Vacuum technicians join pump lines with KF40 clamped flanges. At the inlet of a backing pump, dropped screws, wafer chips and flakes can fall through the joint and wreck the pump. They need a KF40 centring ring with a built-in particle screen. It lines up the two flanges, seals the joint and stops debris.

The technician lays it on one flange, sets the other on top and closes a hinged clamp by its wing nut, sometimes far too tight. The seal must not depend on how hard the nut is turned. At service the ring must lift out as one item, bringing the dirt with it. It is then washed, and its seal is changed by hand.

This is a mid-priced consumable: cost matters, but comes after tightness. The maker is a vacuum-fittings firm with welding, sheet-metal, milling, turning, rubber-pressing and cleaning shops. It has the usual suppliers of castings, forgings, seals, filter media, tube and plating.

| Item | Target or limit |
|---|---|
| Volume | 5,000 a year |
| Flanges | ISO 2861 KF40: recess 41.2 mm × 2.5 mm deep, face 55 mm outside |
| Ring sizes fixed by ISO 2861 | locating diameter 41 +0/−0.1 mm; flange faces 3.9 ±0.1 mm apart; 8 ±0.1 mm overall |
| Room inside closed clamp | 59 mm diameter |
| Debris | nothing 0.5 mm wide or more may pass, flat flakes included |
| Pressure loss | at most 5 mbar at 40 m³/h of air at atmosphere |
| Helium leak rate | at most 1e-8 mbar l/s |
| Line pressure | 1e-7 mbar to 1 bar absolute |
| Temperature | −10 to 150 °C; short bakes at 200 °C |
| Media | air, nitrogen, argon, water vapour, pump oil mist |
| Spare seal | must also accept the standard 42 × 5 mm O-ring |

## Design

## What the joint does to the ring

The clamp pulls the flanges together with a force that nobody controls, so metal has to set the gap. A web 3.9 mm thick stands between the flange faces, and the rubber outside it is squeezed by a fixed amount. Lips of 41 mm enter the two recesses. Each is (8 − 3.9)/2 = 2.05 mm high, which leaves 0.45 mm to the recess floor, so the lips stay clear of it.

Air pushes the seal inward, and the web has to carry it. The line never runs above atmosphere, so nothing is needed outside the seal.

The screen sees gas drag and falling debris. If it clogs completely with 1 bar across it, the load is 0.1 N/mm² × 1,064 mm² = 106 N.

## Choosing what stops a flake

A square opening passes a flat flake along its diagonal, so the diagonal has to stay under 0.5 mm.

| Choice | Option | Result |
|---|---|---|
| Screen | 40 mesh, 0.18 mm wire | 0.46 mm opening, but 0.64 mm diagonal: fails |
| | Etched sheet, 0.45 mm holes at 0.65 mm pitch | 43% open, but made to order |
| | **50 mesh, 0.18 mm wire** | 0.33 mm opening, 0.46 mm diagonal, 42% open, stock cloth |
| Screen position | At the mouth of the ring | no wall to hold the dirt when the ring is lifted |
| | Dished basket | more area than the flow needs; reaches into the pipe |
| | **Flat, at mid-height** | a tray 3.6 mm deep |
| Seal | 40.64 × 5.33 mm, bought | stretched 5.8% on a 43 mm seat; I allow 5% |
| | 42 × 5 mm, bought | 21% squeeze; acceptable as a spare |
| | **42.5 × 5.3 mm, moulded** | 1.2% stretch, 26% squeeze |

At 40 m³/h the air moves at 0.0111 m³/s ÷ 0.00106 m² = 10.4 m/s through the 36.8 mm opening, a dynamic pressure of 65 Pa. Cloth that is 42% open loses about 2.7 times that, so roughly 2 mbar.

## A ledge that every wire can reach

The bore is 40 mm down to mid-height, then 36.8 mm. The step carries a 39.6 mm disc, which clears the bore by 0.2 mm all round. The edge of the opening is broken by 0.2 mm so that it does not cut the wires. That leaves 1.2 mm of lap, or 1.0 mm with the disc 0.2 mm off centre. A 38 mm opening would cut the latter to 0.4 mm.

Woven cloth touches a flat ledge only at its knuckles. The disc is therefore pressed to one wire's thickness outside 36.2 mm, and every wire lies down and can be welded.

A plain corner bored with a 0.2 mm tool radius would start to rise at 39.6 mm, and a disc lying off centre would climb it. An undercut 0.2 mm deep at the foot of the wall keeps the ledge flat out to 40 mm. Its upper end ramps at 15°, so a boring bar can feed into it.

I weld the screen instead of using a retaining ring, which would be one more loose item above a pump and would cover a pocket of trapped gas. The open weave vents the welded lap.

## Holding the rubber without glue

The web is 43.8 mm across with a hollow seat round it. The seat's root is 43 mm and its radius 2.65 mm, half the free cord. The O-ring's 42.5 mm bore grips the root, and the seat's rims, 0.4 mm high, keep it on when the joint is opened. To fit it, the rubber stretches 43.8/42.5 − 1 = 3% over the web. All four web edges are rounded R0.15 so that they do not nick it.

Stretching thins the cord to 5.27 mm, so it stands about 0.7 mm proud of each web face. Squeeze is (5.27 − 3.9)/5.27 = 26%, and 24 to 28% over the web's tolerance. The 42 × 5 mm spare stretches 2.4% and gets 21%.

Squeezed rubber keeps its volume, about 3,300 mm³. With the web behind it and a half-round free side, its flat bands reach 51.4 mm and its bulge 55.3 mm.

## Materials and processes at 5,000 a year

| Piece | Material | Process | What it asks of the shape |
|---|---|---|---|
| Carrier ring | Stainless steel 304 | Turned from thick-walled tube, deburred, passivated | lips, web, seat and bores cut in one chucking so they run true; the second faces the parted end |
| Screen | Stainless steel 304 wire | Bought as a cut disc with pressed edge, ASTM E2016 | plain round outline, stock mesh |
| O-ring | FKM, 75 Shore A | Compression moulded | mould parts at bore and outside, so both sealing crowns are free of flash |

Tube beats solid bar because the core of the opening is 8,500 mm³, over four times the metal left in the ring. A casting would still need its 41 mm lips turned. Aluminium would cut faster, but stainless wire cannot be resistance welded to it.

For the seal, nitrile is out at 150 °C, EPDM swells in pump oil and silicone lets too much gas through. FKM stands all three. Moulding it in the firm's own press gives the size I want, at the price of a mould for one size.

## Hot work first, rubber last

1. Clean the carrier and stand it wide bore up.
2. Drop in the screen, flat rim on the ledge.
3. Tack it at two opposite points, then resistance weld overlapping spots all round. A copper sector presses the rim down out to its cut edge.
4. Check for loose wires, passivate, wash and dry.
5. Ease the O-ring over the web into its seat, untwisted.
6. Try the ring in a flange gauge, leak test samples and bag it.

## Check against the brief

| Target | Verdict |
|---|---|
| 5,000 a year | Suits turning and one press mould; not costed, which must be done before release |
| KF40 flanges | Met on centre: 41 mm lips in 41.2 mm recesses, seal bands out to 51.4 mm on 55 mm faces; off centre, the lip roots can touch a sharp recess edge until they are relieved |
| ISO 2861 ring sizes | Met at nominal: 41, 3.9 and 8 mm; the lathe must hold the tolerances, with no plus on the 41 mm |
| 59 mm clamp room | Met: 55.3 mm clamped, about 0.9 mm more in a 200 °C bake |
| Debris of 0.5 mm | Met at nominal, 0.46 mm diagonal; incoming cloth must stay under 0.35 mm opening |
| 5 mbar loss | About 2 mbar estimated; to be tested |
| Leak rate | To be tested |
| 1e-7 mbar to 1 bar | The welded lap is vented; base pressure to be tested |
| −10 to 150 °C, 200 °C bake | Met: standard FKM seals from about −15 to 200 °C, and 304 stands more |
| Media | Met: FKM and 304 resist all five; wet halogens or amines would need other materials |
| 42 × 5 mm spare | Met: 2.4% stretch, 21% squeeze, or 19% on a web at its 4.0 mm limit |
| Seal independent of the nut | The web fixes the squeeze until it yields, at about 119 mm² × 205 N/mm² = 24 kN; the tightest clamp's force has yet to be worked out |
| One item, washed, seal changed by hand | Screen welded in, O-ring held by the rims and fitted with 3% stretch; washing to be tried |

Weak spots, still open where a change is named:

- The screen is no blanking plate. I estimate that, fully blocked, it is safe to about 0.5 bar and near yield at 1 bar. The cloth needs a cross under it, unless a test at 1 bar shows that it and its welds hold.
- Flow from the ledge side lifts the cloth against its welds, so the ledge belongs on the pump's side. Nothing on the ring shows this yet: the thick lip's end needs a mark.
- The clamped rubber bulges slightly past the 55 mm flanges.
- Overpressure would push the O-ring out; that duty needs a separate outer ring.
- The R0.1 lip roots end at 41.2 mm, exactly the recess size. A ring lying off centre meets the recess edge on this radius until the clamp shifts it, unless that edge is broken. The roots need a relief cut into the web faces.
- The upper lip is only 0.5 mm thick. It needs light cuts and careful handling.
- A torn screen means a new ring.

design.py (build123d, millimetres) builds the pieces and their assembly, and ends with product, the parts list, where each made piece names the folder of its shop programs. Its other words: joins: how the copies of a body hold; order: each copy with the way it comes from, and how far; part_of: the larger machine; yearly: how many are made in a year; spec: the ratings, loads, sizes and flows of such a product.

FILE: design.py
import math

from build123d import *


# O-ring: moulded in FKM, 75 Shore A. The KF40 flanges squeeze it by 26%, down to the web, and it seals out to 51.4 on their 55 faces
O_RING_ID = 42.5  # free
CORD_D = 5.3  # ISO 3601-1 section
O_RING_OD = O_RING_ID + 2 * CORD_D

# Carrier ring
LIP_D = 41  # ISO 2861 KF40: enters the flange's 41.2 recess
HEIGHT = 8  # ISO 2861 KF40: over both lips
WEB_T = 3.9  # ISO 2861 KF40: the flange faces stop on the web
WEB_D = 43.8
RECESS_D = 40
LEDGE_DEPTH = 4
OPENING_D = 36.8
SEAT_D = 43  # stretches the O-ring by 1.2%, so that it grips, and ISO 2861's 42 x 5 spare by 2.4%
SEAT_R = CORD_D / 2
RIM_R = 0.15  # on the four edges of the web that the O-ring passes over
ROOT_R = 0.1
RELIEF_R = 0.2  # depth and radius of the undercut that keeps the ledge flat right out to the wall
RELIEF_H = 1
RELIEF_RAMP = 15  # degrees
LIP_BREAK = 0.1
OPENING_BREAK = 0.2  # no sharp edge under the wires

# Screen: plain-weave wire cloth (ASTM E2016), 42% open
MESH = 50  # wires an inch
PITCH = IN / MESH
WIRE_D = 0.18
APERTURE = round(PITCH - WIRE_D, 2)
SCREEN_D = 39.6  # drops into the recess
WEAVE_D = 36.2  # outside this the cloth is pressed to one wire's thickness, so that every wire lies on the ledge
WEAVE_ANGLE = 10


def rims(part, diameter):
    """The circular edges of that diameter, from the lowest up."""
    circles = part.edges().filter_by(GeomType.CIRCLE)
    return circles.filter_by(lambda edge: math.isclose(edge.radius, diameter / 2)).sort_by(Axis.Z)


def make_carrier_ring():
    with BuildPart() as ring:
        # Lips and web
        Cylinder(LIP_D / 2, HEIGHT)
        Cylinder(WEB_D / 2, WEB_T)

        # Hollow seat for the O-ring
        with BuildSketch(Plane.XZ):
            with Locations((SEAT_D / 2 + SEAT_R, 0)):
                Circle(SEAT_R)
        revolve(axis=Axis.Z, mode=Mode.SUBTRACT)

        # Stepped bore, whose ledge carries the screen
        with Locations((0, 0, HEIGHT / 2)):
            CounterBoreHole(OPENING_D / 2, RECESS_D / 2, LEDGE_DEPTH)

        # Undercut at the foot of the wall
        with BuildSketch(Plane.XZ):
            with Locations((RECESS_D / 2, HEIGHT / 2 - LEDGE_DEPTH)):
                Trapezoid(RELIEF_H, RELIEF_R, RELIEF_RAMP, 90, rotation=-90, align=(Align.MAX, Align.MIN))
        revolve(axis=Axis.Z, mode=Mode.SUBTRACT)

        # Round inside corners, rounded and broken outside edges
        fillet(rims(ring, RECESS_D + 2 * RELIEF_R)[0], RELIEF_R)
        fillet(rims(ring, LIP_D)[1:-1], ROOT_R)
        fillet(rims(ring, WEB_D), RIM_R)
        chamfer([rims(ring, LIP_D)[0], rims(ring, LIP_D)[-1], rims(ring, RECESS_D)[-1]], LIP_BREAK)
        chamfer(rims(ring, OPENING_D), OPENING_BREAK)
    return ring.part


def make_o_ring():
    """As moulded: its bore is smaller than the seat, where its own tension holds it between the rims."""
    with BuildPart() as seal:
        Torus((O_RING_ID + CORD_D) / 2, CORD_D / 2)
    return seal.part


def crimped_wire(row):
    """One wire along x: over and under the cross wires in turn, and flat in the pressed rim."""
    y = (row + 0.5) * PITCH
    reach = math.sqrt((SCREEN_D / 2) ** 2 - (abs(y) + WIRE_D / 2) ** 2)
    crossings = round((reach - WIRE_D / 4) / PITCH)
    path = [(-reach, y, 0)]
    for k in range(-crossings, crossings):
        x = (k + 0.5) * PITCH
        over = (k + row) % 2 and math.hypot(x, y) < WEAVE_D / 2
        path.append((x, y, WIRE_D if over else 0))
    path.append((reach, y, 0))
    with BuildPart() as wire:
        with BuildSketch(*[Plane(point, z_dir=(1, 0, 0)) for point in path]):
            Circle(WIRE_D / 2)
        loft(ruled=True)  # straight from knuckle to knuckle, and still round where the rim's wires are pressed into each other
    return wire.part


def make_screen():
    rows = round((SCREEN_D - WIRE_D) / 2 / PITCH)
    warp = [crimped_wire(row) for row in range(-rows, rows)]
    weft = [Rot(0, 0, 90) * wire for wire in warp]
    return Compound(warp + weft)


if __name__ == "__main__":
    assembly = Compound(children=[
        Location((0, 0, HEIGHT / 2)) * make_carrier_ring(),  # Carrier ring-1
        Location((0, 0, HEIGHT - LEDGE_DEPTH + WIRE_D / 2), (0, 0, WEAVE_ANGLE)) * make_screen(),  # Screen-1
        Location((0, 0, HEIGHT / 2)) * make_o_ring(),  # O-ring-1
    ])

product = {
    "name": "KF40 centering ring with screen",
    "yearly": 5000,
    "pieces": {
        "Carrier ring": {"folder": "carrier_ring", "material": "stainless steel 304", "finish": "stainless"},
        "O-ring": {"folder": "o_ring", "material": "rubber FKM", "finish": "black rubber"},
        "Screen": {"bought": f"woven wire cloth disc {SCREEN_D} mm with pressed edge, {MESH} mesh, wire {WIRE_D} mm, "
                             f"aperture {APERTURE} mm, ASTM E2016",
                   "material": "stainless steel 304", "finish": "stainless", "grams": 1},
    },
    "joins": [
        # Resistance weld in overlapping spots all round: a copper sector electrode presses the flat rim
        # onto the ledge, out to the cut edge, and each wire welds as its own projection
        ["Screen-1", "Carrier ring-1", "weld"],
    ],
    "order": [
        {"put": ["Carrier ring-1"]},
        {"put": ["Screen-1"], "from": [0, 0, 1], "travel": HEIGHT},
        {"put": ["O-ring-1"], "from": [0, 0, 1], "travel": HEIGHT},  # after welding and cleaning; it stretches 3% over the web's rounded rim
    ],
    "part_of": "KF40 vacuum line",
    "spec": {
        "size": [O_RING_OD, O_RING_OD, HEIGHT],
        "grams": 21,
        "aperture_mm": APERTURE,
        "mates": [["Carrier ring-1", "KF40 ring", [0, 0, (HEIGHT + side * WEB_T) / 2], [0, 0, side]] for side in (1, -1)],
        "vacuum": ["Carrier ring-1", "Screen-1", "O-ring-1"],
        "wetted": ["Carrier ring-1", "Screen-1", "O-ring-1"],
        "meets": ["air", "N2", "Ar", "water vapour", "pump oil mist"],
        "mbar": 1e-7,
        "bar": 1,  # absolute, in the line; the screen drops about 2 mbar at 40 m3/h
        "range_c": [-10, 150],
        "bake_c": 200,
        "flows": [{"of": "air", "in": [0, 0, HEIGHT - 1], "out": [0, 0, 1]}],
    },
}
